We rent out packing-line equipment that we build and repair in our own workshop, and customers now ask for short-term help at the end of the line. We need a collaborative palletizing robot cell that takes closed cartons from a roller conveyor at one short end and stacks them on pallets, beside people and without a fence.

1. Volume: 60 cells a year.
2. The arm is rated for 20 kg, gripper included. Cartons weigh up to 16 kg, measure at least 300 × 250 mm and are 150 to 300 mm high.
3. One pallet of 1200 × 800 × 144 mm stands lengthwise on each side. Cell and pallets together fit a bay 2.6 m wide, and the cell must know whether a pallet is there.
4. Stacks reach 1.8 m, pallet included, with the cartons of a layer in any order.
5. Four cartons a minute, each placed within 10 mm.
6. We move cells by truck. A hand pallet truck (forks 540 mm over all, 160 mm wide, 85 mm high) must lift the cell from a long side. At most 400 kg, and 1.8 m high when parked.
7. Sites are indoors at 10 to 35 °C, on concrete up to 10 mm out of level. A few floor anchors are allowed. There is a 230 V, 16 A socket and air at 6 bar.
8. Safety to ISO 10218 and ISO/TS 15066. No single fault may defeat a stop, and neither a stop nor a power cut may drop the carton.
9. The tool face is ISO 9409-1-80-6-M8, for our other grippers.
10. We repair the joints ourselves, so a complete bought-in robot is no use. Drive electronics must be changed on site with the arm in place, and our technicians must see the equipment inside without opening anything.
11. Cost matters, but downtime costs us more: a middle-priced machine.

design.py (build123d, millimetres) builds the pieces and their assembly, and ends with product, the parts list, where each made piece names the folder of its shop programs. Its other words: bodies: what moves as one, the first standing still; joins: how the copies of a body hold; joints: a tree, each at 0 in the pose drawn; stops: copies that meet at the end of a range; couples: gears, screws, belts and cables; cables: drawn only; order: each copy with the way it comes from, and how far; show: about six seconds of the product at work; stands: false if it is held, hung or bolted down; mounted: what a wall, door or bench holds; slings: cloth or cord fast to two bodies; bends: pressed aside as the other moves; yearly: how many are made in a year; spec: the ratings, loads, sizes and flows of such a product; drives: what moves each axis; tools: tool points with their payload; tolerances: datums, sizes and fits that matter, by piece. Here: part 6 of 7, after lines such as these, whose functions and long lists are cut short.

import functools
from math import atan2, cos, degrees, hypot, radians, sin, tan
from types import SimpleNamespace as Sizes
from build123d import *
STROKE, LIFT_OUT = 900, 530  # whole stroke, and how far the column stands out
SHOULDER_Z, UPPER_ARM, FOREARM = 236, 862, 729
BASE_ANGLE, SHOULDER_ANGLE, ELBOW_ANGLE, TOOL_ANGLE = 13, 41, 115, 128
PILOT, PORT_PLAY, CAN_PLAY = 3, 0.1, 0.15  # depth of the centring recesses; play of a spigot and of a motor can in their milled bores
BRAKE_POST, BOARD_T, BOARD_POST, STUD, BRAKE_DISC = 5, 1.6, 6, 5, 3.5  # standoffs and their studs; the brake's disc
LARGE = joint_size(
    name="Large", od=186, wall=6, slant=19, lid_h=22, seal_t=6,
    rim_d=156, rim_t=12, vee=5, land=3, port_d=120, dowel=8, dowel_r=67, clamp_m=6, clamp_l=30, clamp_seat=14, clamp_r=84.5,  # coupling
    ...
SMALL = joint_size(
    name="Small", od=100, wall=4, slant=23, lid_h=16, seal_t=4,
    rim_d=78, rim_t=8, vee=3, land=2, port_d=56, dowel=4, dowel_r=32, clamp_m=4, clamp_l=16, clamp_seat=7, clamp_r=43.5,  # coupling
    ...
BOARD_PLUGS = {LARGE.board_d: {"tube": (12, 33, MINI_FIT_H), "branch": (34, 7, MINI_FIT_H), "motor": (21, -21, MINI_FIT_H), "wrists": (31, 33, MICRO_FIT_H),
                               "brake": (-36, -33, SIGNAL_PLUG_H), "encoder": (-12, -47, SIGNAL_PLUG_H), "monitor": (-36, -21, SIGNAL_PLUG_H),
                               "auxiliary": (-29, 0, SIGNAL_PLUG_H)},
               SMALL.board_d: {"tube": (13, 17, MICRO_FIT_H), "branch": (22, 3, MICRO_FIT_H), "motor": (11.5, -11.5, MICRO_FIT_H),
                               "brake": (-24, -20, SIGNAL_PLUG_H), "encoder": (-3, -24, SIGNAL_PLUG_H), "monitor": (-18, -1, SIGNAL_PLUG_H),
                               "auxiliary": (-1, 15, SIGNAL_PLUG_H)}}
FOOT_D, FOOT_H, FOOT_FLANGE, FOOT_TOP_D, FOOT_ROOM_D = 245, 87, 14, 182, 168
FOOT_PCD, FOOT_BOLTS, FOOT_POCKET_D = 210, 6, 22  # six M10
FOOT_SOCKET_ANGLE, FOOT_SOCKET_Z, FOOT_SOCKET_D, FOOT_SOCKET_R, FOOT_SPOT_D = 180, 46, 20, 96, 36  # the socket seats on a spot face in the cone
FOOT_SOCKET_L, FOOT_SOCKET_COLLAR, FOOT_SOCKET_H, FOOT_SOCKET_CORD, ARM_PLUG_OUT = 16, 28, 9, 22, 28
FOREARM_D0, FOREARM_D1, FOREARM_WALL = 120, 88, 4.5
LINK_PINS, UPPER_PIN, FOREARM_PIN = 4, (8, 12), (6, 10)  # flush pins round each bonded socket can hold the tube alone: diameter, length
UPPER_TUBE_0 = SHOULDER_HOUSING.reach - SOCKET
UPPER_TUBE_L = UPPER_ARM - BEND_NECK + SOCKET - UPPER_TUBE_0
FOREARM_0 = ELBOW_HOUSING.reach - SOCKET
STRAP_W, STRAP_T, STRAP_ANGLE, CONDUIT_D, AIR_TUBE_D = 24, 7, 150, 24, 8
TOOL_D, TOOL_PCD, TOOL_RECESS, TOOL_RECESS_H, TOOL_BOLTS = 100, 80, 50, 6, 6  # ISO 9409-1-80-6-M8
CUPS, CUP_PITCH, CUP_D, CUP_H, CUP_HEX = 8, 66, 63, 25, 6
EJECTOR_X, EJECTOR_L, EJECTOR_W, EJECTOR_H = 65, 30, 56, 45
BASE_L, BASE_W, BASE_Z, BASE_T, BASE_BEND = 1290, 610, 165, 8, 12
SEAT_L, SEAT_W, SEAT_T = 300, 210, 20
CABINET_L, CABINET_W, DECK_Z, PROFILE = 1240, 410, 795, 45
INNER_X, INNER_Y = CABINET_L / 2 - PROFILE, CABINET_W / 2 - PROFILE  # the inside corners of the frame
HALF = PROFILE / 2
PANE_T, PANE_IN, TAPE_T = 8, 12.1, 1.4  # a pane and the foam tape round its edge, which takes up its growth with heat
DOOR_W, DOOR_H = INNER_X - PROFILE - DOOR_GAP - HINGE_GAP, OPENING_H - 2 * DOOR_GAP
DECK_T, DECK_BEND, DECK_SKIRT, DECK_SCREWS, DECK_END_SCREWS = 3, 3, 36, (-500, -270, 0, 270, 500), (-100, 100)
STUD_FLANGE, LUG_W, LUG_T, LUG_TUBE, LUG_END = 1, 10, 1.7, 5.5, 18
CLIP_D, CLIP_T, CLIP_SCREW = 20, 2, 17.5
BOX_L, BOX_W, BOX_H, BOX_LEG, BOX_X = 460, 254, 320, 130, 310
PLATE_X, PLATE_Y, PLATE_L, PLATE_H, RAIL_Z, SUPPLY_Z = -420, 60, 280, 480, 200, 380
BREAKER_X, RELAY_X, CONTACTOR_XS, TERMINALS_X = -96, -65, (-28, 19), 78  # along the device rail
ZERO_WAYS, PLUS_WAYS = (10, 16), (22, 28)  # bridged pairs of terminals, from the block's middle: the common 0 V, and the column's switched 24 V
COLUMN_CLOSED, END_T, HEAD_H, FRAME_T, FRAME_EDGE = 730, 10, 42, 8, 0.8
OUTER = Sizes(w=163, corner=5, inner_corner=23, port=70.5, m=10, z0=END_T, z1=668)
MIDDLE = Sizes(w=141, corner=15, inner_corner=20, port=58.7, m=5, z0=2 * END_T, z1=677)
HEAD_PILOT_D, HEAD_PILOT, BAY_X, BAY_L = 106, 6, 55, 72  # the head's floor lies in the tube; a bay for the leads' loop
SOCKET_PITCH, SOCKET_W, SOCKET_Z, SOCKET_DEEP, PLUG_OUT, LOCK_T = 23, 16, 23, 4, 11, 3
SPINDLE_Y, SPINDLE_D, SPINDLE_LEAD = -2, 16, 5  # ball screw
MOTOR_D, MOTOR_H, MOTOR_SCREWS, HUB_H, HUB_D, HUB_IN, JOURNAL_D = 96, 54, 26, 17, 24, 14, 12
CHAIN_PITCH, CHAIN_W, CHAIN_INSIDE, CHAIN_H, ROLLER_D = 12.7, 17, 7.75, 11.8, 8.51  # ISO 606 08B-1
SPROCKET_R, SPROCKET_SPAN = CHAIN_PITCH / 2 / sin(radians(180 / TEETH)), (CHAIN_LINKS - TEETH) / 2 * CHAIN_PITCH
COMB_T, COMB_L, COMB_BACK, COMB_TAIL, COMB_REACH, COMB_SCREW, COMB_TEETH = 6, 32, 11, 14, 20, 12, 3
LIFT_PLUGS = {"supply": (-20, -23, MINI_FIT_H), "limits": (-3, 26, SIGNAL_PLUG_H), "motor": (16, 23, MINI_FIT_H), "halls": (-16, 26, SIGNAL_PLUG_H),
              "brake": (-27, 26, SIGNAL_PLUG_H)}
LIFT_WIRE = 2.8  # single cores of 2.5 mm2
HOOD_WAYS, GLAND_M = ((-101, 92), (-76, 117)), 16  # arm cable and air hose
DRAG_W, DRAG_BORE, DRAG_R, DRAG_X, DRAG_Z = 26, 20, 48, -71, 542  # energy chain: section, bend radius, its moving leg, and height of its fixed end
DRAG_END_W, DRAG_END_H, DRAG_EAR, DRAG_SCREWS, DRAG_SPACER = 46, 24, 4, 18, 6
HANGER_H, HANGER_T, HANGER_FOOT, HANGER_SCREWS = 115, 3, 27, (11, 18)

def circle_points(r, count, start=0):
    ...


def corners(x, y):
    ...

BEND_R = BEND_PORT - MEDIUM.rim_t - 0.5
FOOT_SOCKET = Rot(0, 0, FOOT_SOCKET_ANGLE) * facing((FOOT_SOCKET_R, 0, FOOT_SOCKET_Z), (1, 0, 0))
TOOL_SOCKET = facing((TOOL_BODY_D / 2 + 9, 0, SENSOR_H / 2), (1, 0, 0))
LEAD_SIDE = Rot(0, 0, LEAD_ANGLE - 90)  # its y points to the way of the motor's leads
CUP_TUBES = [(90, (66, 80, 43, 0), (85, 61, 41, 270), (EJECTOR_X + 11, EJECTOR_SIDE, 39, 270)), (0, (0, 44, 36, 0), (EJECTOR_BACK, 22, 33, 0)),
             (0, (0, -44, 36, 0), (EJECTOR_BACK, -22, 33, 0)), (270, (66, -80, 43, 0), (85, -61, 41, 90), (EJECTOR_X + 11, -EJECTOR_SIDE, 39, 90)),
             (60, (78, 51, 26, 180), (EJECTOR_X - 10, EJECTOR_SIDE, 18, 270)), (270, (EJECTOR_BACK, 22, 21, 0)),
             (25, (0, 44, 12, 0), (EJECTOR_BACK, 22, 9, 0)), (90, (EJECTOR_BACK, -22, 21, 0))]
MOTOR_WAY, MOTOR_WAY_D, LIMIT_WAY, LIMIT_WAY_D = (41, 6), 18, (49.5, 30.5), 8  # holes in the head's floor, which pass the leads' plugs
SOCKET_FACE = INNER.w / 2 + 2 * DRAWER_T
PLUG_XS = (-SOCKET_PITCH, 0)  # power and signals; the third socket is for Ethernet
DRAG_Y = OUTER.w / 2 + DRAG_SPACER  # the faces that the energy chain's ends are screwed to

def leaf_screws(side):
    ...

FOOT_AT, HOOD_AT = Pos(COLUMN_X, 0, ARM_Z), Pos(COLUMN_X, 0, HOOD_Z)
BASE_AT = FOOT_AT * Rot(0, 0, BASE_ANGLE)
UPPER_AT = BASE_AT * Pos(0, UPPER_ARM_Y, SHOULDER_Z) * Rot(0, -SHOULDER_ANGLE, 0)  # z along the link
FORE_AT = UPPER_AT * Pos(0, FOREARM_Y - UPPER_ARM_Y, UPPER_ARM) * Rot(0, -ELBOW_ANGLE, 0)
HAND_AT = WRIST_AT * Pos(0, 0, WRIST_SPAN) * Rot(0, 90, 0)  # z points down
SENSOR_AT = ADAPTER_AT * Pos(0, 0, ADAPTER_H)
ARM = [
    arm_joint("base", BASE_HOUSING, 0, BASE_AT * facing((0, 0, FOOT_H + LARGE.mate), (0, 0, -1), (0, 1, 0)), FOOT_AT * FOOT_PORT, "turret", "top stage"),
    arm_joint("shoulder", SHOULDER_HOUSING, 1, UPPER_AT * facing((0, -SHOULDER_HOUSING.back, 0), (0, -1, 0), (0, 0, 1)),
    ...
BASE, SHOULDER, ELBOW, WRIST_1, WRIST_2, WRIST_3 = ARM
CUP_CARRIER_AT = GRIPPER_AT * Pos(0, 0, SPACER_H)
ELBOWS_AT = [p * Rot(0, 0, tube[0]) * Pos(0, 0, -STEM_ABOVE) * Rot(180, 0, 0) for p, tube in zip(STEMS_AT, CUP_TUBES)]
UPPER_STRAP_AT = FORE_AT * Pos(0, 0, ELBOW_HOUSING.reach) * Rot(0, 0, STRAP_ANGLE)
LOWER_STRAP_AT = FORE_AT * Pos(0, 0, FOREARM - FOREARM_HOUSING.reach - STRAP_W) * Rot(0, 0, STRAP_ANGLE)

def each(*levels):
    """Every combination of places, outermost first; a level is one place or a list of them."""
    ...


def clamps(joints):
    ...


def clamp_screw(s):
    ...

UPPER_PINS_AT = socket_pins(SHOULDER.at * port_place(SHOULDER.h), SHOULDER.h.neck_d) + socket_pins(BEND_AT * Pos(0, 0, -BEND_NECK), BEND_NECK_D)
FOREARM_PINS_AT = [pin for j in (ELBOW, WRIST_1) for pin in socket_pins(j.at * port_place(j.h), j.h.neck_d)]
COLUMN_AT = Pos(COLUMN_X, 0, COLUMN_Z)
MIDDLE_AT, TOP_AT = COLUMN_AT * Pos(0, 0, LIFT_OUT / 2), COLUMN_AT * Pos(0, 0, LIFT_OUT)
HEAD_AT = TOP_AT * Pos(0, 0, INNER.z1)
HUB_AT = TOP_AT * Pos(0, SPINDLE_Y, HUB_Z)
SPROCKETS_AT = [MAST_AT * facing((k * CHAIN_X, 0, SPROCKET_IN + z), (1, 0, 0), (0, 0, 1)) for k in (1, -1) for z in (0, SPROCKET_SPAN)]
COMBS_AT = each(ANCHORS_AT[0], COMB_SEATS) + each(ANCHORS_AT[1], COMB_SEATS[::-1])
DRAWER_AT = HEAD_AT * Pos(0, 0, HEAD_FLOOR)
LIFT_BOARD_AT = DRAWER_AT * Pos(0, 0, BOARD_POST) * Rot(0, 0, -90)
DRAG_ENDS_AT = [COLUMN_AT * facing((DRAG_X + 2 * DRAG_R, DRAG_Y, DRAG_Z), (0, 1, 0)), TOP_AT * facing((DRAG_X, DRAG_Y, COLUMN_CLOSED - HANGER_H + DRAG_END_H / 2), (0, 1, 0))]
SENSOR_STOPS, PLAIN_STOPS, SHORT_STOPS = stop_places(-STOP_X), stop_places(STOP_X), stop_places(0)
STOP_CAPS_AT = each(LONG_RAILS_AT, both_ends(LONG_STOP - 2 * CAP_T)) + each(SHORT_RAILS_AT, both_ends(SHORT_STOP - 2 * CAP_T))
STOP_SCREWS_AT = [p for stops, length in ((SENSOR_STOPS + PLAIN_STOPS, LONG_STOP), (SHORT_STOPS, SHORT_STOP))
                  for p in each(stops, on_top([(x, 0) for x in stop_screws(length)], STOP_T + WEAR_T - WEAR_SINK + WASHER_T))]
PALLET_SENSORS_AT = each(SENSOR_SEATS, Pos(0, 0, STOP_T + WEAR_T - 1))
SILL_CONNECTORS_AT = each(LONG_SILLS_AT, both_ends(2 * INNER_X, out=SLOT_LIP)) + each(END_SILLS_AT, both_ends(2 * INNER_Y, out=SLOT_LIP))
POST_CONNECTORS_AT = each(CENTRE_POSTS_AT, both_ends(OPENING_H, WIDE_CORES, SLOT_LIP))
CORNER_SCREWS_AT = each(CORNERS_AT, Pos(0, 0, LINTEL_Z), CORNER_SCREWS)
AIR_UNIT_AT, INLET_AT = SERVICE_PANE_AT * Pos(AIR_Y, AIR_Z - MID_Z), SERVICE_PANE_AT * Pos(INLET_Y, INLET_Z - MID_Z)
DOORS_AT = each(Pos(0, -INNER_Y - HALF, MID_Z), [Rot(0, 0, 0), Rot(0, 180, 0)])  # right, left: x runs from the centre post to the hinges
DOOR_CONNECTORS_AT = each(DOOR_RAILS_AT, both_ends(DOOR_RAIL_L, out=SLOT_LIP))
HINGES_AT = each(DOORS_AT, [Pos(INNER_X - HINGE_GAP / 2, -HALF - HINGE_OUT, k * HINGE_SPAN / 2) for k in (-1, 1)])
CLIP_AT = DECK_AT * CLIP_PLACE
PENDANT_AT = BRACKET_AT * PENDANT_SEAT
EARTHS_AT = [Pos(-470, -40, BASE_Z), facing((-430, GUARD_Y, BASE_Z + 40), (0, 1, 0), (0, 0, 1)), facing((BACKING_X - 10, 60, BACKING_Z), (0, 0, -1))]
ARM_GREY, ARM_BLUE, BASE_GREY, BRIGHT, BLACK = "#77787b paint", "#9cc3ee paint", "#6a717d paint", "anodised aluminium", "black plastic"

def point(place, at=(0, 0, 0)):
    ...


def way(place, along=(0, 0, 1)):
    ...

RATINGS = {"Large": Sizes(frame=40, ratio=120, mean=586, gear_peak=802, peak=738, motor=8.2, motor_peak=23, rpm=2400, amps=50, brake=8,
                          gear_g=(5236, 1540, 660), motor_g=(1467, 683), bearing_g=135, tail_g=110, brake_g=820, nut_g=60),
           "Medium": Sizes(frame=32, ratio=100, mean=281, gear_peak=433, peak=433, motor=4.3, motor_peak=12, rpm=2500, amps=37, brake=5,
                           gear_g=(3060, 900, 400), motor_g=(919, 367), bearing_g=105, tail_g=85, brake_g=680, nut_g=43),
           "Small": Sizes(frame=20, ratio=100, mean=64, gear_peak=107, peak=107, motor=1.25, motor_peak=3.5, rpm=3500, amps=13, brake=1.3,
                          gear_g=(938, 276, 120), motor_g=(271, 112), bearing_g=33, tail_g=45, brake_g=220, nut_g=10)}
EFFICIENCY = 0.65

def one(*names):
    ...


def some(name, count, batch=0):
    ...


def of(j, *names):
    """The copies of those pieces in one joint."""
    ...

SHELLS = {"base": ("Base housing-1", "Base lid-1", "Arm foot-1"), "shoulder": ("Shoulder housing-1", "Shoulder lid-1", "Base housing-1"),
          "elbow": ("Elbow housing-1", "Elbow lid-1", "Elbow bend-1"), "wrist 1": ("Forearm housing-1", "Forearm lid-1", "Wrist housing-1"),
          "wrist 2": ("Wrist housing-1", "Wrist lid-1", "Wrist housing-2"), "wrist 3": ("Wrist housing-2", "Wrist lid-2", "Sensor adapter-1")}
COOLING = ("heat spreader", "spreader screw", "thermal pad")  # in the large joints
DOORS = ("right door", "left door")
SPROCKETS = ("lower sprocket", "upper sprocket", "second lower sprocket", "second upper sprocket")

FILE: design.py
BODIES = {
    "frame": ["Base deck-1"],
    "middle stage": one("Middle tube", "Middle top frame", "Middle floor plate", "Spindle nut", "Safety nut", "Carrier tube", "Limit strip") + some("Slider", 4) + some("Slider", 4, 3)
    + some("Middle frame screw", 4) + some("Middle floor screw", 8) + some("Nut flange screw", 4) + some("Carrier end", 2) + some("Carrier screw", 2)
    + some("Chain", 2) + some("Sprocket circlip", 4) + some("Limit strip screw", 2),
    "top stage": one("Inner tube", "Inner floor plate", "Column head", "Lift gear motor", "Short rod", "Short rod screw", "Strip guide", "Limit switch", "Board drawer", "Lift board",
                     "Socket plate", "Cable lock", "Cable lock screw", "Arm plate", "Upper bellows frame", "Hood", "Arm foot", "Foot socket", "Socket O-ring", "Arm cable plug", "Light ring")
    + ["Chain anchor-2", "Drag hanger-1", "Energy chain end-2"] + some("Chain comb", 2, 1) + some("Comb screw", 2, 1) + some("Hanger screw", 2) + some("Moving end screw", 2)
    + some("Anchor screw", 2, 1) + some("Slider", 4, 1) + some("Inner floor screw", 4) + some("Column plug", 2)
    + some("Lift motor screw", 4) + some("Limit switch screw", 2) + some("Drawer insert", 4) + some("Lift board screw", 4) + some("Socket plate screw", 2)
    + some("Arm plate screw", 4) + some("Hood screw", 4) + some("Foot bolt", FOOT_BOLTS) + some("Foot dowel", 2) + some("Limit switch lever", 2) + some("Hood gland", 2) + some("Gland nut", 2),
    "spindle": one("Spindle", "Lift gear output", "Spindle pin"),
    **{name: some("Sprocket", 1, k) for k, name in enumerate(SPROCKETS)},
    "turret": [],
    "upper arm": one("Upper arm tube", "Elbow bend") + some("Tube seal", 2) + some("Upper arm pin", 2 * LINK_PINS),
    "forearm": one("Forearm tube", "Upper hose strap", "Lower hose strap") + some("Forearm pin", 2 * LINK_PINS),
    "wrist link 1": [],
    "wrist link 2": [],
    "tool": one("Sensor adapter", "Force sensor", "Tool flange", "Gripper spacer", "Gripper dowel", "Cup carrier", "Ejector") + some("Cup carrier screw", 4) + some("Ejector screw", 2)
    + [c for name in ("Adapter screw", "Tool flange screw", "Gripper screw") for c in some(name, 6)]
    + [c for name in ("Cup stem", "Stem nut", "Cup fitting", "Suction cup", "Push-in elbow") for c in some(name, CUPS)],
}
for k, door in enumerate(DOORS):
    BODIES[door] = [c for name, count in (("Hinge stile", 1), ("Lock stile", 1), ("Door rail", 2), ("Door connector screw", 4), ("Door pane", 1), ("Door pane tape", 1), ("Door hinge leaf", 2),
                                          ("Door hinge screw", 4), ("Strike plate", 1), ("Handle foot", 2), ("Handle bar", 1), ("Door handle screw", 2)) for c in some(name, count, k)]

SLEEPERS = {"Long shoe-1": ["End wall-1", "Cross wall-1"], "Long shoe-2": ["End wall-2", "Cross wall-3"], "Short shoe-1": ["Cross wall-2", "Cross wall-4"]}
STOP_RAILS = some("Long stop rail", 4) + some("Short stop rail", 2)
RAIL_DEVICES = one("Circuit breaker", "Safety relay", "Terminal block") + some("Contactor", 2)
TAPES = dict(zip(some("Side pane", 2) + one("End pane", "Service pane") + some("Door pane", 2), some("Side pane tape", 2) + some("End pane tape", 2) + some("Door pane tape", 2)))
JOINS = [
    # MAG fillet and butt welds
    *[[wall, other, "weld"] for shoe, walls in SLEEPERS.items() for wall in walls for other in (shoe, "Base deck-1")],
    *[[piece, "Base deck-1", "weld"] for piece in (*SLEEPERS, "Column seat-1")],
    *[[f"Weld nut-{k + 1}", f"Long shoe-{1 if x > 0 else 2}", "weld"] for k, (x, _) in enumerate(corners(1, 1))],
    *[[plug, "Base deck-1", "snap"] for plug in some("Hole plug", 4)],
    # the caps' round pegs are ribbed and the hinge pins knurled; both are drawn plain
    *[[cap, rail, "press"] for k, rail in enumerate(STOP_RAILS) for cap in some("Stop end cap", 2, k)],
    *[[cap, "Outrigger-1", "press"] for cap in some("Outrigger end cap", 2)],
    *[[f"Corner cap-{k}", f"Corner bracket-{k}", "press"] for k in (1, 2, 3, 4)],
    *[[f"Hinge pin-{k}", f"Post hinge leaf-{k}", "press"] for k in (1, 2, 3, 4)],
    *[[f"Strike plate-{k}", f"Lock stile-{k}", "glue"] for k in (1, 2)],
    *[[device, "Device rail-1", "snap"] for device in RAIL_DEVICES],
    *[[grommet, "Base deck-1", "snap"] for grommet in some("Base grommet", 2)], ["Deck grommet-1", "Backing plate-1", "snap"], ["Bay light-1", "Deck-1", "glue"],
    *[[stud, panel, "weld"] for stud, panel in zip(some("Earth stud", 3), one("Base deck", "Guard", "Backing plate"))],
    *[[nut, "Centre post-1", "crimp"] for nut in some("Rivet nut", 4)],
    *[[insert, "Board drawer-1", "press"] for insert in some("Drawer insert", 4)],  # melted in
    *[[nut, f"Panel brace-{k + 1}", "press"] for k in (0, 1) for nut in some("Brace nut", 2, k)], *[[nut, "Electrical plate-1", "press"] for nut in some("Device rail nut", 2)],
    *[[tape, pane, "glue"] for pane, tape in TAPES.items()],
    ["Spindle pin-1", "Lift gear output-1", "press"], *[[clip, f"Carrier end-{k + 1}", "snap"] for k in (0, 1) for clip in some("Sprocket circlip", 2, k)],
    *[[dowel, "Arm plate-1", "press"] for dowel in some("Foot dowel", 2)], ["Gripper dowel-1", "Gripper spacer-1", "press"],
    # parts of bought units, which come fastened in their makers' own ways
    ["Bellows-1", "Lower bellows frame-1", "glue"], ["Bellows-1", "Upper bellows frame-1", "glue"],
    ["Lamp lens-1", "Signal lamp-1", "glue"], ["Lamp cap-1", "Lamp lens-1", "glue"], ["Pendant screen-1", "Pendant-1", "glue"],
    # structural epoxy on the bare, ground ends of the link tubes; a fixture holds the two joint faces in line, and the pins are driven in while it is wet
    ["Upper arm tube-1", "Shoulder housing-1", "glue"], ["Upper arm tube-1", "Elbow bend-1", "glue"],
    ["Forearm tube-1", "Elbow housing-1", "glue"], ["Forearm tube-1", "Forearm housing-1", "glue"],
    *[[pin, socket, "press"] for name, sockets in (("Upper arm pin", one("Shoulder housing", "Elbow bend")), ("Forearm pin", one("Elbow housing", "Forearm housing")))
      for k, socket in enumerate(sockets) for pin in some(name, LINK_PINS, k)],
    # rubber rings that are stretched on, and hold by their own tension
    *[[seal, "Upper arm tube-1", "press"] for seal in some("Tube seal", 2)], *[["Light ring-1", half, "clamp"] for half in some("Large half clamp", 2)],
    *[[strap, "Forearm tube-1", "clamp"] for strap in one("Upper hose strap", "Lower hose strap")],
]

# The column is one axis of 900 mm: the spindle drives the top stage out of the middle one, and the chains move the middle one as far again.
HALF_LIFT = [-LIFT_OUT / 2, (STROKE - LIFT_OUT) / 2]
JOINTS = [
    {"name": "lift lower half", "type": "slide", "on": "frame", "moves": "middle stage", "at": point(COLUMN_AT, (0, 0, OUTER.z1)), "axis": [0, 0, 1], "range": HALF_LIFT},
    {"name": "lift", "type": "slide", "on": "middle stage", "moves": "top stage", "at": point(MIDDLE_AT, (0, 0, MIDDLE.z1)), "axis": [0, 0, 1], "range": HALF_LIFT},
    {"name": "lift spindle", "type": "hinge", "on": "top stage", "moves": "spindle", "at": point(HUB_AT, (0, 0, HUB_H)), "axis": [0, 0, 1]},
    *[{"name": name, "type": "hinge", "on": "middle stage", "moves": name, "at": point(at), "axis": [1, 0, 0]} for name, at in zip(SPROCKETS, SPROCKETS_AT)],
    *[{"name": door, "type": "hinge", "on": "frame", "moves": door, "at": point(HINGES_AT[2 * k]), "axis": way(HINGES_AT[2 * k]), "range": [0, 215],
       "holds_by": [f"Magnetic catch-{k + 1}", f"Strike plate-{k + 1}"]} for k, door in enumerate(DOORS)],
]
COUPLES = [
    {"follows": "lift spindle", "drive": "lift", "ratio": 360 / SPINDLE_LEAD, "between": ["Spindle-1", "Spindle nut-1"], "unit": True},
    *[{"follows": SPROCKETS[2 * k + 1], "drive": SPROCKETS[2 * k], "between": some("Sprocket", 2, k)[::-1], "belt": f"Chain-{k + 1}"} for k in (0, 1)],
    # The combs tie one run of each chain to the top stage and the other to the frame
    *[{"follows": lower, "drive": "lift", "ratio": -degrees(1 / SPROCKET_R), "cable": True} for lower in SPROCKETS[::2]],
    {"follows": "lift lower half", "drive": "lift", "ratio": 1, "cable": True},
]
# 5.5 N m on a ball screw of lead 5 at 90% gives 6220 N at the spindle, and 6.5 N m 7350 N; the top moves twice as fast, at 100 mm/s.
# The motor makes 1 N m at 3600 rpm in an air gap of 84 x 16 (5.6 kPa of shear); its back lies on the head, which sheds 22 W at 20% duty.
# The spindle carries twice the lifted weight, and the friction of the sliders under their preload and the arm's moment; they are kept greased.
# The two chains share their load, and either one alone still holds the drive's peak.
DRIVES = [{"joint": "lift", "by": ["Lift gear motor-1", "Lift gear output-1"], "rated": 6200, "peak": 7300, "speed": 50, "brake": True}]

# Degrees a second, range, and the angle at which the joint is drawn. The elbow's drive has 360 too; 160 is where its links would meet
AXES = {"base": (120, 360, BASE_ANGLE), "shoulder": (120, 360, -SHOULDER_ANGLE), "elbow": (150, 160, ELBOW_ANGLE),
        "wrist 1": (210, 360, 0), "wrist 2": (210, 360, 0), "wrist 3": (210, 360, 0)}
for j in ARM:
    case, cover, neighbour = SHELLS[j.name]
    speed, reach, drawn = AXES[j.name]
    rotor, rating = f"{j.name} rotor", RATINGS[j.s.name]
    BODIES[j.case_on] += [case, cover] + of(j, "reducer", "flange screw", "motor can", "stator", "bearing outer ring", "brake", "brake screw", "brake standoff", "encoder reader",
                                            "board standoff", "drive board", "board screw", "seal ring", "seal pin", "mouth O-ring", "lip seal", "gasket", "lid screw")
    BODIES[j.output_on] += of(j, "flexspline", "friction shim", "output flange", "O-ring", "cable tube", "tube nut", "tube bearing inner ring", "output encoder ring",
                              "output screw", "dowel", "half clamp", "clamp screw")
    BODIES[rotor] = of(j, "wave generator", "rotor shaft", "rotor", "input screw", "bearing inner ring", "tube bearing outer ring", "brake hub", "motor encoder ring")
    JOINS += [[*of(j, a, b), how] for a, b, how in (
        ("stator", "motor can", "glue"), ("rotor", "rotor shaft", "glue"), ("bearing outer ring", "motor can", "glue"), ("bearing inner ring", "rotor shaft", "glue"),
        ("brake hub", "rotor shaft", "glue"), ("motor encoder ring", "rotor shaft", "glue"), ("output encoder ring", "cable tube", "glue"),
        ("tube bearing inner ring", "cable tube", "glue"), ("tube bearing outer ring", "rotor shaft", "press"))]
    if j.s is LARGE:
        BODIES[j.case_on] += of(j, *COOLING)
        JOINS.append([*of(j, "thermal pad", "heat spreader"), "glue"])
    JOINS += [[*of(j, "seal ring"), case, "snap"], [*of(j, "seal pin", "reducer"), "press"], *[[dowel, *of(j, "output flange"), "press"] for dowel in of(j, "dowel")],
              *[[half, rim, "clamp"] for half in of(j, "half clamp") for rim in (*of(j, "output flange"), neighbour)]]
    on, moves, sense = (j.case_on, j.output_on, 1) if j.s is SMALL else (j.output_on, j.case_on, -1)  # the first three joints stand on their outputs
    JOINTS += [{"name": j.name, "type": "hinge", "on": on, "moves": moves, "at": point(j.at), "axis": way(j.at, (0, 0, sense)), "range": [-reach - drawn, reach - drawn]},
               {"name": rotor, "type": "hinge", "on": j.case_on, "moves": rotor, "at": point(j.at), "axis": way(j.at)}]
    COUPLES.append({"follows": rotor, "drive": j.name, "ratio": -rating.ratio, "between": of(j, "wave generator", "flexspline"), "unit": True})
    DRIVES.append({"joint": j.name, "by": of(j, "stator", "rotor"), "rated": min(int(rating.motor * rating.ratio * EFFICIENCY), rating.mean), "peak": rating.peak, "speed": speed, "brake": True})


# ================================================================ The product: order of assembly
ABOVE, BELOW, FRONT, BEHIND, RIGHT, LEFT = [0, 0, 1], [0, 0, -1], [0, -1, 0], [0, 1, 0], [1, 0, 0], [-1, 0, 0]


def put(copies, side=None, travel=40):
    return {"put": copies, "from": side, "travel": travel} if side else {"put": copies}


def put_each(copies, places, travel=40):
    """Steps that bring each copy in along its own z."""
    sides = {}
    for copy, place in zip(copies, places):
        sides.setdefault(tuple(way(place)), []).append(copy)
    return [put(group, list(side), travel) for side, group in sides.items()]


def reach_in(copies, *moves):
    """A step through an open door: the moves lead from the copies' place to where they can leave by the front."""
    return {"put": copies, "path": [*map(list, moves), [0, -CABINET_W - 100, 0]]}


def hang(k):
    return [{"group": DOORS[k], "steps": door_steps(k)},
            {**put(["@" + DOORS[k]], FRONT), "turn": {"at": point(HINGES_AT[2 * k]), "axis": way(HINGES_AT[2 * k]), "angle": 90}}]


def aside(name, steps, side=None, travel=40):
    return [{"group": name, "steps": steps}, put(["@" + name], side, travel)]

def joint_steps(j):
    """The cartridge and the output flange go in at the mouth; brake, cable tube, encoders and board follow from the lid's side. The tube's nut frees them all again."""
    case, cover, _ = SHELLS[j.name]
    front, rear, slant = way(j.at), way(j.at, (0, 0, -1)), way(j.lid)
    can = [put(of(j, "motor can")), put(of(j, "bearing outer ring", "bearing inner ring"), front, 120), put(of(j, "stator"), front, 110)]
    cartridge = [put(of(j, "reducer", "flexspline", "wave generator")), put(of(j, "rotor shaft"), rear), put(of(j, "input screw"), rear, 100), put(of(j, "rotor"), rear, 100),
                 *aside(f"{j.name} can", can, rear, 140)]
    output = [put(of(j, "output flange")), put(of(j, "dowel"), front), put(of(j, "O-ring"), front)]
    tube = [put(of(j, "cable tube")), put(of(j, "tube bearing outer ring", "tube bearing inner ring"), rear), put(of(j, "output encoder ring"), rear)]
    return [put([case]), *aside(f"{j.name} cartridge", cartridge, front, 170), put(of(j, "flange screw"), front, 60),
            put(of(j, "brake", "brake hub"), rear, 100), *[put(of(j, name), rear, 100) for name in ("brake screw", "brake standoff", "motor encoder ring")],
            put(of(j, "seal pin", "mouth O-ring"), front), put(of(j, "seal ring", "friction shim"), front),
            put(of(j, "lip seal"), front), *aside(f"{j.name} output", output, front), put(of(j, "output screw"), front),
            *aside(f"{j.name} tube", tube, rear, 260), put(of(j, "tube nut"), front),
            *[put(of(j, name), rear, 100) for name in ("encoder reader", "board standoff", *COOLING * (j.s is LARGE), "drive board", "board screw")],
            put(of(j, "gasket"), slant), put([cover], slant), put(of(j, "lid screw"), slant)]


def clamp_steps(j):
    sides = each(clamps([j]), clamp_screw(j.s))
    return put_each(of(j, "half clamp"), sides, j.s.r + 10) + put_each(of(j, "clamp screw"), sides, 70)


def taped(pane):
    return [put([pane]), {"put": [TAPES[pane]], "in_place": "wound"}]


def earthed(k):
    return [put(some(name, 1, k), way(EARTHS_AT[k]), 20) for name in ("Earth stud", "Earth lug", "Earth nut")]


def braced(k):
    brace = [put(some("Panel brace", 1, k)), put(some("Brace nut", 2, k), BEHIND)]
    return [*aside(f"brace {k + 1}", brace, BEHIND), put(some("Brace screw", 2, k), FRONT)]


def door_steps(k):
    at, rails = DOORS_AT[k], some("Door rail", 2, k)
    return [*taped(f"Door pane-{k + 1}"), put(rails[:1], way(at, (0, 0, -1))), put(rails[1:], way(at)),
            *put_each(some("Door connector screw", 4, k), DOOR_CONNECTORS_AT[4 * k:]), put(some("Hinge stile", 1, k) + some("Lock stile", 1, k), ABOVE, DOOR_H + 20),
            put(some("Door hinge leaf", 2, k), way(at, (1, 0, 0))), put(some("Door hinge screw", 4, k), way(at, (1, 0, 0))),
            put(handle(k), FRONT), put(some("Door handle screw", 2, k), BEHIND, 80), put(some("Strike plate", 1, k), BEHIND)]


def rod_steps(k, name):
    return [put(one(name)), put(some("Chain anchor", 1, k), ABOVE), put(some("Anchor screw", 2, k), ABOVE)]


def chain_steps(k, side):
    """The combs go into the chain from inside its loop; chain, sprockets and combs then slide onto the axles and into the anchors together."""
    combs, screws, clips = [some(name, 4)[k::2] for name in ("Chain comb", "Comb screw", "Sprocket circlip")]
    strand = [put(some("Sprocket", 2, k)), {"put": some("Chain", 1, k), "in_place": "wound"}, put(combs[:1], FRONT, 10), put(combs[1:], BEHIND, 10)]
    return [*aside(f"chain {k + 1}", strand, side), put(screws + clips, side)]


def handle(k):
    return some("Handle foot", 2, k) + some("Handle bar", 1, k)


def sill_steps(k):
    post = [put(some("Centre post", 1, k)), *put_each(some("Post connector screw", 4, k), POST_CONNECTORS_AT[4 * k:])]
    return [put(some("Long sill", 1, k)), *aside(f"centre post {k + 1}", post, RIGHT, INNER_X + 60), *put_each(some("Sill connector screw", 2, k), SILL_CONNECTORS_AT[2 * k:])]


WELDMENT = [put(one("Base deck")), put(one("Column seat", "Earth stud"), ABOVE), put(some("End wall", 2) + some("Cross wall", 4), BELOW, 60), put(one("Short shoe"), BELOW, 120),
            *aside("near shoe", [put(["Long shoe-1"]), put(["Weld nut-1", "Weld nut-4"], ABOVE, 120)], BELOW, 120),
            *aside("far shoe", [put(["Long shoe-2"]), put(["Weld nut-2", "Weld nut-3"], ABOVE, 120)], BELOW, 120)]
LIFT_DRIVE = [
    put(one("Carrier tube")), put(["Carrier end-1"], BELOW), put(["Carrier end-2"], ABOVE), put(some("Carrier screw", 2), BEHIND),
    *aside("long rod", rod_steps(0, "Long rod"), BEHIND), *aside("short rod", rod_steps(1, "Short rod"), FRONT),
    *chain_steps(0, RIGHT), *chain_steps(1, LEFT),
    put(one("Spindle", "Spindle nut", "Safety nut"), ABOVE, 280), put(some("Nut flange screw", 4), ABOVE),
    put(one("Lift gear motor", "Lift gear output"), ABOVE), put(one("Spindle pin"), LEFT),
    put(one("Column head"), ABOVE), put(some("Lift motor screw", 4), ABOVE, 60)]
DRAWER_STEPS = [put(one("Board drawer")), put(some("Drawer insert", 4), ABOVE), put(one("Lift board"), ABOVE), put(some("Lift board screw", 4), ABOVE)]
# The three anodised tubes and their sixteen sliders are a matched set: each slider is greased and goes to the place that it was gauged for.
COLUMN = [
    put(one("Inner tube")), *aside("lift drive", LIFT_DRIVE, ABOVE, 1250),
    *aside("inner floor", [put(one("Inner floor plate")), put(one("Strip guide"), ABOVE), put(one("Limit switch") + some("Limit switch lever", 2), ABOVE),
                           put(some("Limit switch screw", 2), ABOVE, 60), put(some("Slider", 4, 1), ABOVE)], BELOW, 620),
    put(some("Inner floor screw", 4) + one("Short rod screw"), BELOW), put(one("Middle tube"), BELOW, 950),
    *aside("middle floor", [put(one("Middle floor plate")), put(one("Limit strip"), ABOVE), put(some("Limit strip screw", 2), ABOVE), put(some("Slider", 4), ABOVE)], BELOW, 820),
    put(some("Middle floor screw", 8), BELOW), put(one("Outer tube"), BELOW, 700), put(one("End plate"), BELOW), put(one("Long rod screw"), BELOW),
    put(one("Column base plate"), BELOW), put(some("Column foot screw", 4), BELOW, 60),
    put(some("Slider", 4, 2), ABOVE, 650), put(one("Outer top frame"), ABOVE, 620), put(some("Outer frame screw", 4), ABOVE),
    put(some("Slider", 4, 3), ABOVE, 380), put(one("Middle top frame"), ABOVE, 350), put(some("Middle frame screw", 4), ABOVE),
    *aside("drawer", DRAWER_STEPS, BEHIND, 130), put(one("Socket plate"), BEHIND), put(some("Socket plate screw", 2), BEHIND)]
SWITCHGEAR = [put(one("Electrical plate")), put(some("Device rail nut", 2), BEHIND), *braced(1), put(one("Power supply", "Terminal cover"), FRONT), put(one("Device rail"), FRONT), put(some("Supply screw", 4), BEHIND),
              put(one("Braking chopper"), FRONT), put(some("Chopper screw", 2), BEHIND), put(some("Device rail screw", 2), FRONT), put(RAIL_DEVICES, FRONT)]
SERVICES = [*taped("Service pane-1"), put(one("Air unit"), LEFT), put(one("Inlet box", "Mains plug", "Signal plug", "Air coupling", "Pendant plug"), LEFT, 70),
            put(some("Service screw", 6), RIGHT), put(one("Cable entry frame"), RIGHT), put(some("Entry frame screw", 2), RIGHT), put(handle(3), RIGHT), put(some("End handle screw", 2), LEFT)]
DECK_STEPS = [put(one("Deck")), put(one("Bay light"), BELOW), *aside("backing plate", [put(one("Backing plate")), *earthed(2)], BELOW, 60), put(one("Deck grommet"), ABOVE),
              put(handle(2), ABOVE), put(one("Pendant post"), ABOVE), put(some("Deck handle screw", 2) + some("Pendant post screw", 2), BELOW, 60)]
UPPER_ARM_STEPS = [*joint_steps(SHOULDER), put(one("Upper arm tube"), way(UPPER_AT)), put(["Tube seal-1"], way(UPPER_AT), UPPER_TUBE_L), put(["Tube seal-2"], way(UPPER_AT), 50),
                   put(one("Elbow bend"), way(UPPER_AT)), *put_each(some("Upper arm pin", 2 * LINK_PINS), UPPER_PINS_AT)]
FOREARM_STEPS = [*joint_steps(ELBOW), put(one("Forearm tube"), way(FORE_AT)), *aside("wrist 1 joint", joint_steps(WRIST_1), way(FORE_AT)),
                 *put_each(some("Forearm pin", 2 * LINK_PINS), FOREARM_PINS_AT)]
ARM_PLATE_STEPS = [put(one("Arm plate")), put(one("Drag hanger"), BELOW), put(some("Hanger screw", 2), BELOW, 130), put(["Energy chain end-2"], BEHIND), put(some("Moving end screw", 2), BEHIND)]
TOOL_STEPS = [put(one("Force sensor")), put(one("Sensor adapter"), ABOVE), put(some("Adapter screw", 6), ABOVE), put(one("Tool flange"), BELOW), put(some("Tool flange screw", 6), BELOW)]
GRIPPER_STEPS = [put(one("Cup carrier")), put(some("Cup stem", CUPS), BELOW, 50), put(some("Stem nut", CUPS), ABOVE), put(some("Push-in elbow", CUPS), ABOVE),
                 put(one("Ejector"), ABOVE, 60), put(some("Ejector screw", 2), BELOW, 70), *[put(some("Cup fitting", 1, k) + some("Suction cup", 1, k), BELOW) for k in range(CUPS)]]
ALL_STOPS = SENSOR_STOPS + PLAIN_STOPS + SHORT_STOPS

ORDER = [
    *aside("welded base", WELDMENT), put(some("Levelling foot", 4), BELOW, 120),
    *earthed(0)[1:], put(some("Base grommet", 2), ABOVE), *put_each(some("Pallet sensor", 2), PALLET_SENSORS_AT), *put_each(some("Sensor lock nut", 2), PALLET_SENSORS_AT, 60),
    *put_each(STOP_RAILS, ALL_STOPS, 60), *put_each(some("Stop end cap", 12), STOP_CAPS_AT, 20),
    *put_each(one("Sensor wear plate", "Rear sensor wear plate") + some("Long wear plate", 2) + some("Short wear plate", 2), ALL_STOPS),
    *put_each(some("Wear plate washer", 12), STOP_SCREWS_AT), *put_each(some("Wear plate screw", 12), STOP_SCREWS_AT, 70),
    *aside("outrigger", [put(one("Outrigger")), put(some("Outrigger pad", 2), BELOW), put(some("Pad screw", 4), BELOW), put(some("Outrigger foot", 2), BELOW, 60)], LEFT),
    put(some("Outrigger washer", 4), LEFT), put(some("Outrigger screw", 4), LEFT, 100), put(["Outrigger end cap-1"], FRONT), put(["Outrigger end cap-2"], BEHIND),
    *aside("column", COLUMN, ABOVE), put(some("Column seat bolt", 4), ABOVE),
    put(some("Column plug", 2), BEHIND), put(one("Cable lock"), BEHIND), put(one("Cable lock screw"), BEHIND),
    put(one("Drag spacer"), BEHIND), put(one("Energy chain end"), BEHIND), put(some("Fixed end screw", 2), BEHIND),
    put(one("Control box"), ABOVE), put(some("Control box screw", 4), ABOVE),
    *aside("switchgear", SWITCHGEAR, ABOVE), reach_in(some("Panel screw", 2, 1), (0, 0, 30)), put(some("Brace foot screw", 2, 1), ABOVE),
    *aside("guard", [put(one("Guard")), *earthed(1), *braced(0), put(one("Isolator"), BEHIND), put(one("Isolator knob"), FRONT)], ABOVE),
    put(some("Panel screw", 2) + some("Brace foot screw", 2), ABOVE),
    *aside("near sill", sill_steps(0) + [put(some("Rivet nut", 4), BEHIND), put(some("Magnetic catch", 2), BEHIND), put(some("Catch screw", 4), BEHIND)], ABOVE, 600),
    *aside("far sill", sill_steps(1), ABOVE), put(some("End sill", 2), ABOVE, 60),
    *put_each(some("Sill connector screw", 4, 1), SILL_CONNECTORS_AT[4:]), put(some("Sill screw", 12), ABOVE, 60), put(some("Corner post", 4), ABOVE, 60),
    *[step for pane in some("Side pane", 2) + one("End pane") for step in aside(f"taped {pane}", taped(pane), ABOVE, 600)], *aside("service pane", SERVICES, ABOVE, 600),
    put(some("Long top rail", 2), LEFT, 1250), put(some("End top rail", 2), ABOVE, 60), put(some("Corner bracket", 4), ABOVE, 60),
    *put_each(some("Corner screw", 12), CORNER_SCREWS_AT), put(some("Corner cap", 4), ABOVE, 60),
    *aside("deck", DECK_STEPS, ABOVE, 720), reach_in(one("Cable clip"), (0, -10, 0), (0, 0, -55), (58, 0, 0)),
    *[reach_in(some("Deck screw", len(DECK_SCREWS), k), (0, 55 * side, 0), (0, 0, -55), (58, 0, 0)) for k, side in enumerate((-1, 1))],
    *[reach_in(some("Deck screw", 2, len(DECK_SCREWS) + k), (60 * side, 0, 0), (0, 0, -55)) for k, side in enumerate((1, -1))],
    put(one("Bellows", "Lower bellows frame", "Upper bellows frame"), ABOVE, 700),
    reach_in(["Bellows screw-1", "Bellows screw-4"], (0, 0, -10), (60, 0, 0), (0, 0, -60)), reach_in(["Bellows screw-2", "Bellows screw-3"], (0, 0, -70)),
    *aside("arm plate", ARM_PLATE_STEPS, ABOVE, 160), put(some("Arm plate screw", 4), ABOVE, 90),
    put(some("Foot dowel", 2), ABOVE), *aside("hood", [put(one("Hood")), put(some("Hood gland", 2), ABOVE), put(some("Gland nut", 2), BELOW, 60)], ABOVE, 60),
    put(some("Hood screw", 4), ABOVE),
    put(one("Arm foot"), ABOVE), put(some("Foot bolt", FOOT_BOLTS), ABOVE, 110),
    put(one("Socket O-ring"), way(FOOT_SOCKET)), put(one("Foot socket", "Arm cable plug"), way(FOOT_SOCKET), 50),
    *aside("base joint", joint_steps(BASE), ABOVE), *clamp_steps(BASE), {"put": ["Light ring-1"], "in_place": "wound"},  # parked on the foot, then rolled up onto the clamp
    *aside("upper arm", UPPER_ARM_STEPS, way(SHOULDER.at, (0, 0, -1))), *clamp_steps(SHOULDER),
    *aside("forearm", FOREARM_STEPS, way(ELBOW.at, (0, 0, -1))), *clamp_steps(ELBOW),
    *aside("wrist 2 joint", joint_steps(WRIST_2), way(WRIST_1.at)), *clamp_steps(WRIST_1),
    *aside("wrist 3 joint", joint_steps(WRIST_3), way(WRIST_2.at)), *clamp_steps(WRIST_2),
    *aside("tool flange", TOOL_STEPS, BELOW), *clamp_steps(WRIST_3),
    *aside("spacer", [put(one("Gripper spacer")), put(one("Gripper dowel"), ABOVE)], BELOW), put(some("Gripper screw", TOOL_BOLTS), BELOW, 80),
    *aside("gripper", GRIPPER_STEPS, BELOW, 70), put(some("Cup carrier screw", 4), BELOW, 100), {"put": one("Upper hose strap", "Lower hose strap"), "in_place": "wound"},
    *aside("lamp", [put(one("Pendant bracket")), put(one("Lamp pole", "Signal lamp", "Lamp lens", "Lamp cap"), ABOVE), put(one("Pole lock nut"), BELOW)], ABOVE),
    put(some("Pendant post screw", 2, 1), ABOVE),
    put(one("Pendant", "Pendant screen", "Emergency stop button", "Hand strap"), way(PENDANT_AT)), put(some("Pendant screw", 4), way(PENDANT_AT, (0, 0, -1))),
    put(some("Post hinge leaf", 4), FRONT, 60), *put_each(some("Post hinge screw", 8), each(HINGES_AT, leaf_screws(1))),
    *hang(0), *hang(1), put(some("Hinge pin", 4), ABOVE, 70),
    put(some("Floor anchor", 4), ABOVE, 200), put(some("Floor washer", 4), ABOVE, 70), put(some("Floor nut", 4), ABOVE, 70), put(some("Hole plug", 4), ABOVE),  # on site
]


# ================================================================ The product: cables and hoses
X, Y, Z = Vector(1, 0, 0), Vector(0, 1, 0), Vector(0, 0, 1)
WORLD = Location()


def via(body, place, *stations):
    """Points of a cable on one body; each station is (point, direction) in that place's coordinates."""
    return [[body, point(place, at), way(place, along)] for at, along in stations]


def backward(points):
    return [[body, at, [-v for v in along]] for body, at, along in points[::-1]]


def cable(d, finish, *runs):
    return {"d": d, "finish": finish, "through": [p for run in runs for p in run]}


def bus(d, *runs):
    """Plus, minus and the twisted pair, side by side along one way."""
    wires, across = {"red rubber": [], "black rubber": [], "grey rubber": []}, X + Y + Z
    for body, at, along in [p for run in runs for p in run]:
        across = (across - Vector(along) * across.dot(Vector(along))).normalized()
        for wire, offset in zip(wires.values(), circle_points(0.6 * d, 3)):
            wire += via(body, Plane(at, x_dir=across, z_dir=along).location, (offset, Z))
    return [cable(d, finish, wire) for finish, wire in wires.items()]


def board_plug(j, name, start, d, pin=0):
    """A wire of that diameter, coming from above the point start of the joint, arches over and goes down into its mated plug."""
    x, y, high = BOARD_PLUGS[j.s.board_d][name]
    pad = Vector(x + pin, -y - pin, -j.s.board - BOARD_T)
    along = Vector(pad.X - start[0], pad.Y - start[1]).normalized()
    return via(j.case_on, j.at, (pad - Z * high - (along + Z) * 3 * d, along), (pad - Z * high, Z), (pad - Z * 3, Z))


def through_tube(j, d, plug="tube", x=0):
    """From the link beyond the output, through the cable tube, to the board."""
    s = j.s
    return via(j.output_on, j.at, ((x, 0, s.tube_top), -Z)) + via(j.case_on, j.at, ((x, 0, -s.board), -Z)) + board_plug(j, plug, (x, 0), d)


def through_branch(j, d, plug="branch"):
    """From the board, down through the notch in its edge, into the side branch."""
    s = j.s
    x = s.board_d / 2 - 1
    return backward(board_plug(j, plug, (x, 0), d)) + via(j.case_on, j.at, ((x, 0, -s.board - 12), X * 0.2 + Z), ((x + s.notch - 3, 0, -s.reader - BOARD_T), X * 0.5 + Z))


def joint_leads(j):
    """The three motor phases leave the can by its slot and pass outside the brake. With the brake's pair and the two encoder leads they go up through the notches to their plugs."""
    s, side, leads = j.s, j.at * LEAD_SIDE, []
    outside, thin = (s.brake_d + s.wire) / 2 + 0.15, s.board_d / 2 - 1.5 * s.wire
    x, y, high = BOARD_PLUGS[s.board_d]["motor"]
    for k, colour in enumerate(("brown", "black", "orange"), -1):
        lane = k * s.wire
        notch = Vector(point(LEAD_SIDE, (lane, outside - 0.85 * s.wire, -s.board)))
        across = (Vector(x + lane, -y - lane, -s.board) - notch).normalized()
        low = notch + across * 4 * s.wire - Z * (high - 2)  # under the lid's low side
        leads.append(cable(s.wire, f"{colour} rubber",
                           via(j.case_on, side, ((lane, s.lead_r, 2 - s.bearing_0), Y * 0.7 - Z), ((lane, outside, -s.rear - 1), -Z), ((lane, outside, -s.brake_back), -Z)),
                           via(j.case_on, j.at, (notch, -Z), (low, across - Z * 0.4)), board_plug(j, "motor", (-10, s.r), s.wire, lane)))
    for k, (colour, start, plug) in enumerate((("grey", s.reader, "encoder"), ("red", s.brake_back, "brake"), ("yellow", s.reader, "monitor")), -1):
        leads.append(cable(1.5, f"{colour} rubber", via(j.case_on, side, ((1.6 * k, thin, -start), -Z), ((1.6 * k, thin, -s.board), -Z)),
                           board_plug(j, plug, point(LEAD_SIDE, (1.6 * k, thin, 0)), 1.5)))
    return leads


def cup_tube(k):
    """From a cup's elbow to its port on the ejector."""
    stations = [((x, y, -high), X.rotate(Axis.Z, heading)) for x, y, high, heading in CUP_TUBES[k][1:]]
    return cable(6, "#d9d6d0 plastic", via("tool", ELBOWS_AT[k], ((14, 0, 14), X)), via("tool", CUP_CARRIER_AT, *stations))


def drag_loop(out=0, behind=0):
    """Along the energy chain, that far off its middle: down from the fixed end, round the bend, which travels with the middle stage, and up to the moving end."""
    middle, r, y = DRAG_X + DRAG_R, DRAG_R + out, DRAG_Y + DRAG_W / 2 + behind
    start = DRAG_Z - DRAG_END_H / 2
    bend = start - STROKE / 2 - 4
    return (via("frame", COLUMN_AT, ((middle + r, y, start), -Z))
            + via("middle stage", MIDDLE_AT, ((middle + r, y, bend), -Z), ((middle, y, bend - r), -X), ((middle - r, y, bend), Z))
            + via("top stage", TOP_AT, ((middle - r, y, COLUMN_CLOSED - HANGER_H), Z)))


def lift_loop(out, behind):
    """From its seat in the clip under the deck, through both end links and the energy chain."""
    held = Vector(point(CLIP_AT, (0, -CLIP_SCREW, CLIP_D / 2 + 3))) + Vector(0, behind, -out)
    return (via("frame", WORLD, (held + X * 10, -X), (held - X * 10, -X)) + via("frame", DRAG_ENDS_AT[0], ((out, -DRAG_END_H / 2, DRAG_W / 2 + behind), Y))
            + drag_loop(out, behind) + via("top stage", DRAG_ENDS_AT[1], ((-out, -DRAG_END_H / 2, DRAG_W / 2 + behind), -Y)))


def floor_run(lane):
    """From the control box along the rear of the base, under the lift's loops, and round to the front of the electrical plate."""
    y, low, high = SEAT_W / 2 + 7 + 8 * lane, BASE_Z + 5, BASE_Z + 40
    return via("frame", WORLD, ((20, y, low), -X), ((-140, y, low), -X), ((-205, y, high), -X), ((-233 - 8 * lane, 70, high), -Y), ((-305, 8 * lane - 25, high), -X))


def into_lift_plug(name, d, along):
    """A wire of that diameter arches over, that way, and goes down into its mated plug."""
    x, y, high = LIFT_PLUGS[name]
    top = (HEAD_AT.inverse() * LIFT_BOARD_AT * Pos(x, y, BOARD_T + high)).position
    return [(top + (Z - along) * 3 * d, along), (top, -Z), (top - Z * (high - 3), -Z)]


def service_loop(name, d, x, y, z, back, lane=0):
    """Up through the head's floor at x, y, forward along the bay at height z, across at y = -back and round to the plug.
    The loop lets the drawer come out until the plug can be pulled. lane: its place in a row of wires."""
    arch = [(at + Y * 1.5 * lane * d, along) for at, along in into_lift_plug(name, d, X)]
    start, turn = arch[0][0], (arch[0][0].Y + back + lane * d) / 2
    return via("top stage", HEAD_AT, ((x, y, -HEAD_PILOT), Z), ((x, y, z - 10), Z), ((x, y - 10, z), -Y),
               ((start.X, -back - lane * d, z), -X), ((start.X - turn, start.Y - turn, (z + start.Z) / 2), Y), *arch)


def earth_lug(k):
    return via("frame", EARTHS_AT[k], ((LUG_END - 3, 0, LUG_TUBE / 2), -X))


def on_rail(x, side, out=25):
    return (PLATE_X + x, PLATE_Y - out, BASE_Z + RAIL_Z + side)


EARTH = "#8fb920 rubber"
BOX_TOP, BOX_FLOOR = BASE_Z + BOX_LEG + BOX_H, BASE_Z + BOX_LEG
INLET_BACK = INNER_X + HALF - PANE_T / 2 - 36
UPPER_EYE, LOWER_EYE = FOREARM_D0 / 2 + STRAP_T + (CONDUIT_D + 1) / 2, FOREARM_D1 / 2 + STRAP_T + AIR_TUBE_D + 1.5

# Supply rails
#   230 V, 10 A: mains plug > inlet box > isolator > breaker > control box and column supply
#   Earth: inlet box > terminal block on the rail > studs on base and guard; inlet box > stud under the deck; control box and supply by their third cores
#   48 V, 12 A (40 A peak, which the controller shares out: peak torque is for starting and stopping, not at top speed):
#       control box > arm cable > foot socket > base, shoulder and elbow boards, with the RS-485 bus
#   48 V, 15 A fuse on the elbow's board > the three wrist boards
#   48 V, 1 A fuse on the base's board > foot socket > light ring
#   48 V, 1 A fuse on the last wrist board > force sensor, whose 24 V tool socket feeds the ejector
#   24 V, 25 A: column supply > two contactors in series, in the plus only > terminal block > power lead > socket plate > lift board;
#       the braking chopper lies across the power lead, behind the contactors, so it stays with the motor when they open
#   0 V, never switched: column supply > terminal block > power lead and chopper. The control box's 0 V joins it there, so both ends of the lift's bus have one ground
#   24 V, 1 A fuse on the lift board > the gear motor's brake
#   24 V, 2 A: control box > safety relay, pallet sensors, signal lamp, bay light, and through the inlet box to pendant and conveyor
# Each joint's board has two channels, which report to the control box's safety board on their own and check each other (category 3):
#   the controller drives the motor (three-phase bridge) and the brake's low-side switch, and reads one head of the encoder reader (SPI);
#   the monitor reads the other head and the phase currents, and holds the switches in the gate drivers' feed and in the brake's. Either alone stops the joint.
#   Each phase's shunt is read through a Kelvin pair, by amplifiers of each channel's own.
#   Peak torque takes 50 A at base and shoulder, 37 A at the elbow and 13 A in a wrist; the lift takes 23 A. The boards are made for that.
#   A phase has four 13 A contacts in the large boards' motor plugs, two of 8.5 A in the wrists' and two of 13 A in the lift's.
#   At rated torque a large joint's bridge loses 9 W when hot; vias, pad and spreader (5 K/W) keep it 45 K above the housing.
# The lift board drives the gear motor, releases its brake by a low-side switch, and reads its Hall counter and the limit switches; the signal lead brings its commands.
# The pendant's stop button opens both safety channels, for a stop of category 1: the drives ramp down, at 4 m/s2 at the tool, under the monitors' watch;
#   then the brakes fall in, and after 0.8 s at the latest the control box cuts the 48 V and its safety outputs drop the relay and both contactors.
#   If the mains fail, the slowing motors keep the bus alive for the same ramp. The brakes stop a moving arm only when two channels disagree.
# Air, 6 bar: coupling > air unit > hose > conduit > two tubes > ejector, which draws from the eight cups.
# The stop leaves the air on. The ejector sucks whenever its valves have no current, and needs 24 V to let go, so a stop or a power cut keeps the carton held;
#   if the air fails too, its non-return valve shuts the cups off.
CABLES = [
    # inside the arm
    *bus(3.3, via("top stage", FOOT_AT * FOOT_SOCKET, ((0, 0, -FOOT_SOCKET_L), -Z), ((0, 0, -55), -Z)), through_tube(BASE, 3.3)),
    cable(2.5, "black rubber", via("top stage", FOOT_AT * FOOT_SOCKET, ((7, 0, -FOOT_SOCKET_L), -Z), ((7, 0, -55), -Z)), through_tube(BASE, 2.5, "auxiliary", -7)),
    *bus(3.3, through_branch(BASE, 3.3), through_tube(SHOULDER, 3.3)),
    *bus(2.8, through_branch(SHOULDER, 2.8), via("upper arm", UPPER_AT, ((0, 0, UPPER_TUBE_0), Z), ((0, 0, UPPER_ARM - BEND_R), Z)), through_tube(ELBOW, 2.8)),
    *bus(2, through_branch(ELBOW, 2, "wrists"), via("forearm", FORE_AT, ((0, 0, FOREARM_0 + 20), Z), ((0, 0, FOREARM - 90), Z)), backward(through_branch(WRIST_1, 2))),
    *[wire for a, b in ((WRIST_1, WRIST_2), (WRIST_2, WRIST_3)) for wire in bus(2, backward(through_tube(a, 2)), backward(through_branch(b, 2)))],
    cable(3, "black rubber", backward(through_tube(WRIST_3, 3, "auxiliary")), via("tool", SENSOR_AT, ((0, 0, -PILOT), Z))),
    *[lead for j in ARM for lead in joint_leads(j)],
    cable(DRAG_W, BLACK, drag_loop()),
    # arm cable, column leads and air hose, in the energy chain
    cable(8, "black rubber", via("frame", WORLD, ((BOX_X - BOX_L / 2 + 40, 110, BOX_TOP), Z)), lift_loop(4, -4),
          via("top stage", HOOD_AT, ((*HOOD_WAYS[0], -25), Z), ((*HOOD_WAYS[0], 24), Z), ((-112, 62, FOOT_SOCKET_Z + 9), -Y - X * 0.45)),
          via("top stage", FOOT_AT * FOOT_SOCKET, ((-22, 0, ARM_PLUG_OUT), X))),
    *[cable(d, "grey rubber", start, lift_loop(-4, behind), via("top stage", DRAWER_AT, ((x - 20, 104 + behind, SOCKET_Z - 18), X + Z), ((x, SOCKET_FACE + PLUG_OUT, SOCKET_Z), -Y)))
      for d, x, behind, start in (
          (8, PLUG_XS[0], 4, via("frame", WORLD, (on_rail(TERMINALS_X + (ZERO_WAYS[1] + PLUS_WAYS[0]) / 2, -30), -Z), (on_rail(TERMINALS_X - 3, -121, 54), -Z))
           + backward(floor_run(4)) + via("frame", WORLD, ((58, 144, 215), Z), ((58, 142, 700), Z))),
          (6, PLUG_XS[1], -4, via("frame", WORLD, ((BOX_X - BOX_L / 2 + 20, 100, BOX_TOP), Z))))],
    cable(AIR_TUBE_D, "blue plastic", via("frame", AIR_UNIT_AT, ((30, 0, -22), X)), via("frame", WORLD, ((560, 125, 640), Z), ((440, 148, 740), -X)),
          lift_loop(4, 4), via("top stage", HOOD_AT, ((*HOOD_WAYS[1], -25), Z), ((*HOOD_WAYS[1], 30), Z))),
    # outside the arm: conduit, its sleeve beyond the upper strap, two air tubes, and the light ring's lead
    cable(CONDUIT_D, "black rubber", via("top stage", HOOD_AT, ((*HOOD_WAYS[1], 30), Z + Y * 0.5)),
          via("turret", BASE_AT, ((0, 150, 105), X), ((112, 62, 132), -Y + X * 0.3 - Z * 0.3), ((105, -95, 48), -Y - X * 0.7 - Z * 0.35), ((-20, -190, 22), -X),
              ((-240, -165, 140), Z - X * 0.85 + Y * 0.3)),
          via("forearm", UPPER_STRAP_AT, ((235, 225, 255), -X * 0.7 - Y - Z * 0.9), ((UPPER_EYE, 0, STRAP_W + 10), -Z), ((UPPER_EYE, 0, -4), -Z))),
    cable(14, "black rubber", via("forearm", UPPER_STRAP_AT, ((UPPER_EYE, 0, -4), X - Z), ((150, 10, 15), X + Z), ((205, 40, 135), Z + X * 0.15))),

    *[cable(AIR_TUBE_D, "#d9d6d0 plastic", via("forearm", UPPER_STRAP_AT, ((205, 40 + 4 * k, 135), Z + X * 0.15), ((205 + 8 * k, 40, 265 + 10 * k), Z - X * 0.5),
                                              ((110 + 10 * k, 0, 370 + 10 * k), Z - X * 0.8)),
            via("forearm", LOWER_STRAP_AT, ((LOWER_EYE, 4.5 * k, -10), Z), ((LOWER_EYE, 4.5 * k, STRAP_W + 5), Z), ((LOWER_EYE + 30 + 5 * k, 35, 170 + 10 * k), Y),
                ((LOWER_EYE + 30 + 10 * k, 75, 20), X * 0.5 - Z)),
            via("wrist link 2", HAND_AT, ((-70, -55, 10 * k - 115), Y * 0.8 - X), ((10 * k - 160, 55, 0), Z)),
            via("tool", CUP_CARRIER_AT, ((EJECTOR_X + 6 * k, 18, -EJECTOR_H), Z))) for k in (-1, 1)],
    cable(2.5, "black rubber", via("top stage", FOOT_AT * Rot(0, 0, FOOT_SOCKET_ANGLE), ((LARGE.r + 1.5, 0, FOOT_H - 9), X - Z), ((FOOT_SOCKET_R + 6, 0, FOOT_SOCKET_Z + 12), -Z))),
    # gripper
    cable(4, "black rubber", via("tool", SENSOR_AT * TOOL_SOCKET, ((0, 0, 0), Z)), via("tool", CUP_CARRIER_AT, ((EJECTOR_X + 8, -8, -EJECTOR_H), Z))),
    *map(cup_tube, range(CUPS)),
    # inside the column: each chain's loaded run from comb to comb, the motor's three wires, Hall lead, brake lead, limit switch lead, supply and bus
    *[cable(ROLLER_D, "grey steel", via("frame", COMBS_AT[k], ((0, -side * COMB_TEETH * CHAIN_PITCH / 2, COMB_T / 2), -Y * side)),
            via("middle stage", SPROCKETS_AT[2 * k], ((0, -SPROCKET_R, 0), -X)), via(SPROCKETS[2 * k], SPROCKETS_AT[2 * k], ((-SPROCKET_R, 0, 0), Y)),
            via("middle stage", SPROCKETS_AT[2 * k], ((0, SPROCKET_R, 0), X)), via("top stage", COMBS_AT[2 + k], ((0, side * COMB_TEETH * CHAIN_PITCH / 2, COMB_T / 2), -Y * side))) for k, side in enumerate((1, -1))],
    *[cable(LIFT_WIRE, f"{colour} rubber", service_loop("motor", LIFT_WIRE, MOTOR_WAY[0] + k * LIFT_WIRE, MOTOR_WAY[1], 34, 43, k))
      for k, colour in enumerate(("brown", "black", "orange"), -1)],
    cable(2.5, "black rubber", service_loop("halls", 2.5, MOTOR_WAY[0], MOTOR_WAY[1] - 4, 29, 44)),
    cable(2.5, "red rubber", service_loop("brake", 2.5, MOTOR_WAY[0] - 3, MOTOR_WAY[1] - 4, 22, 44)),  # two cores
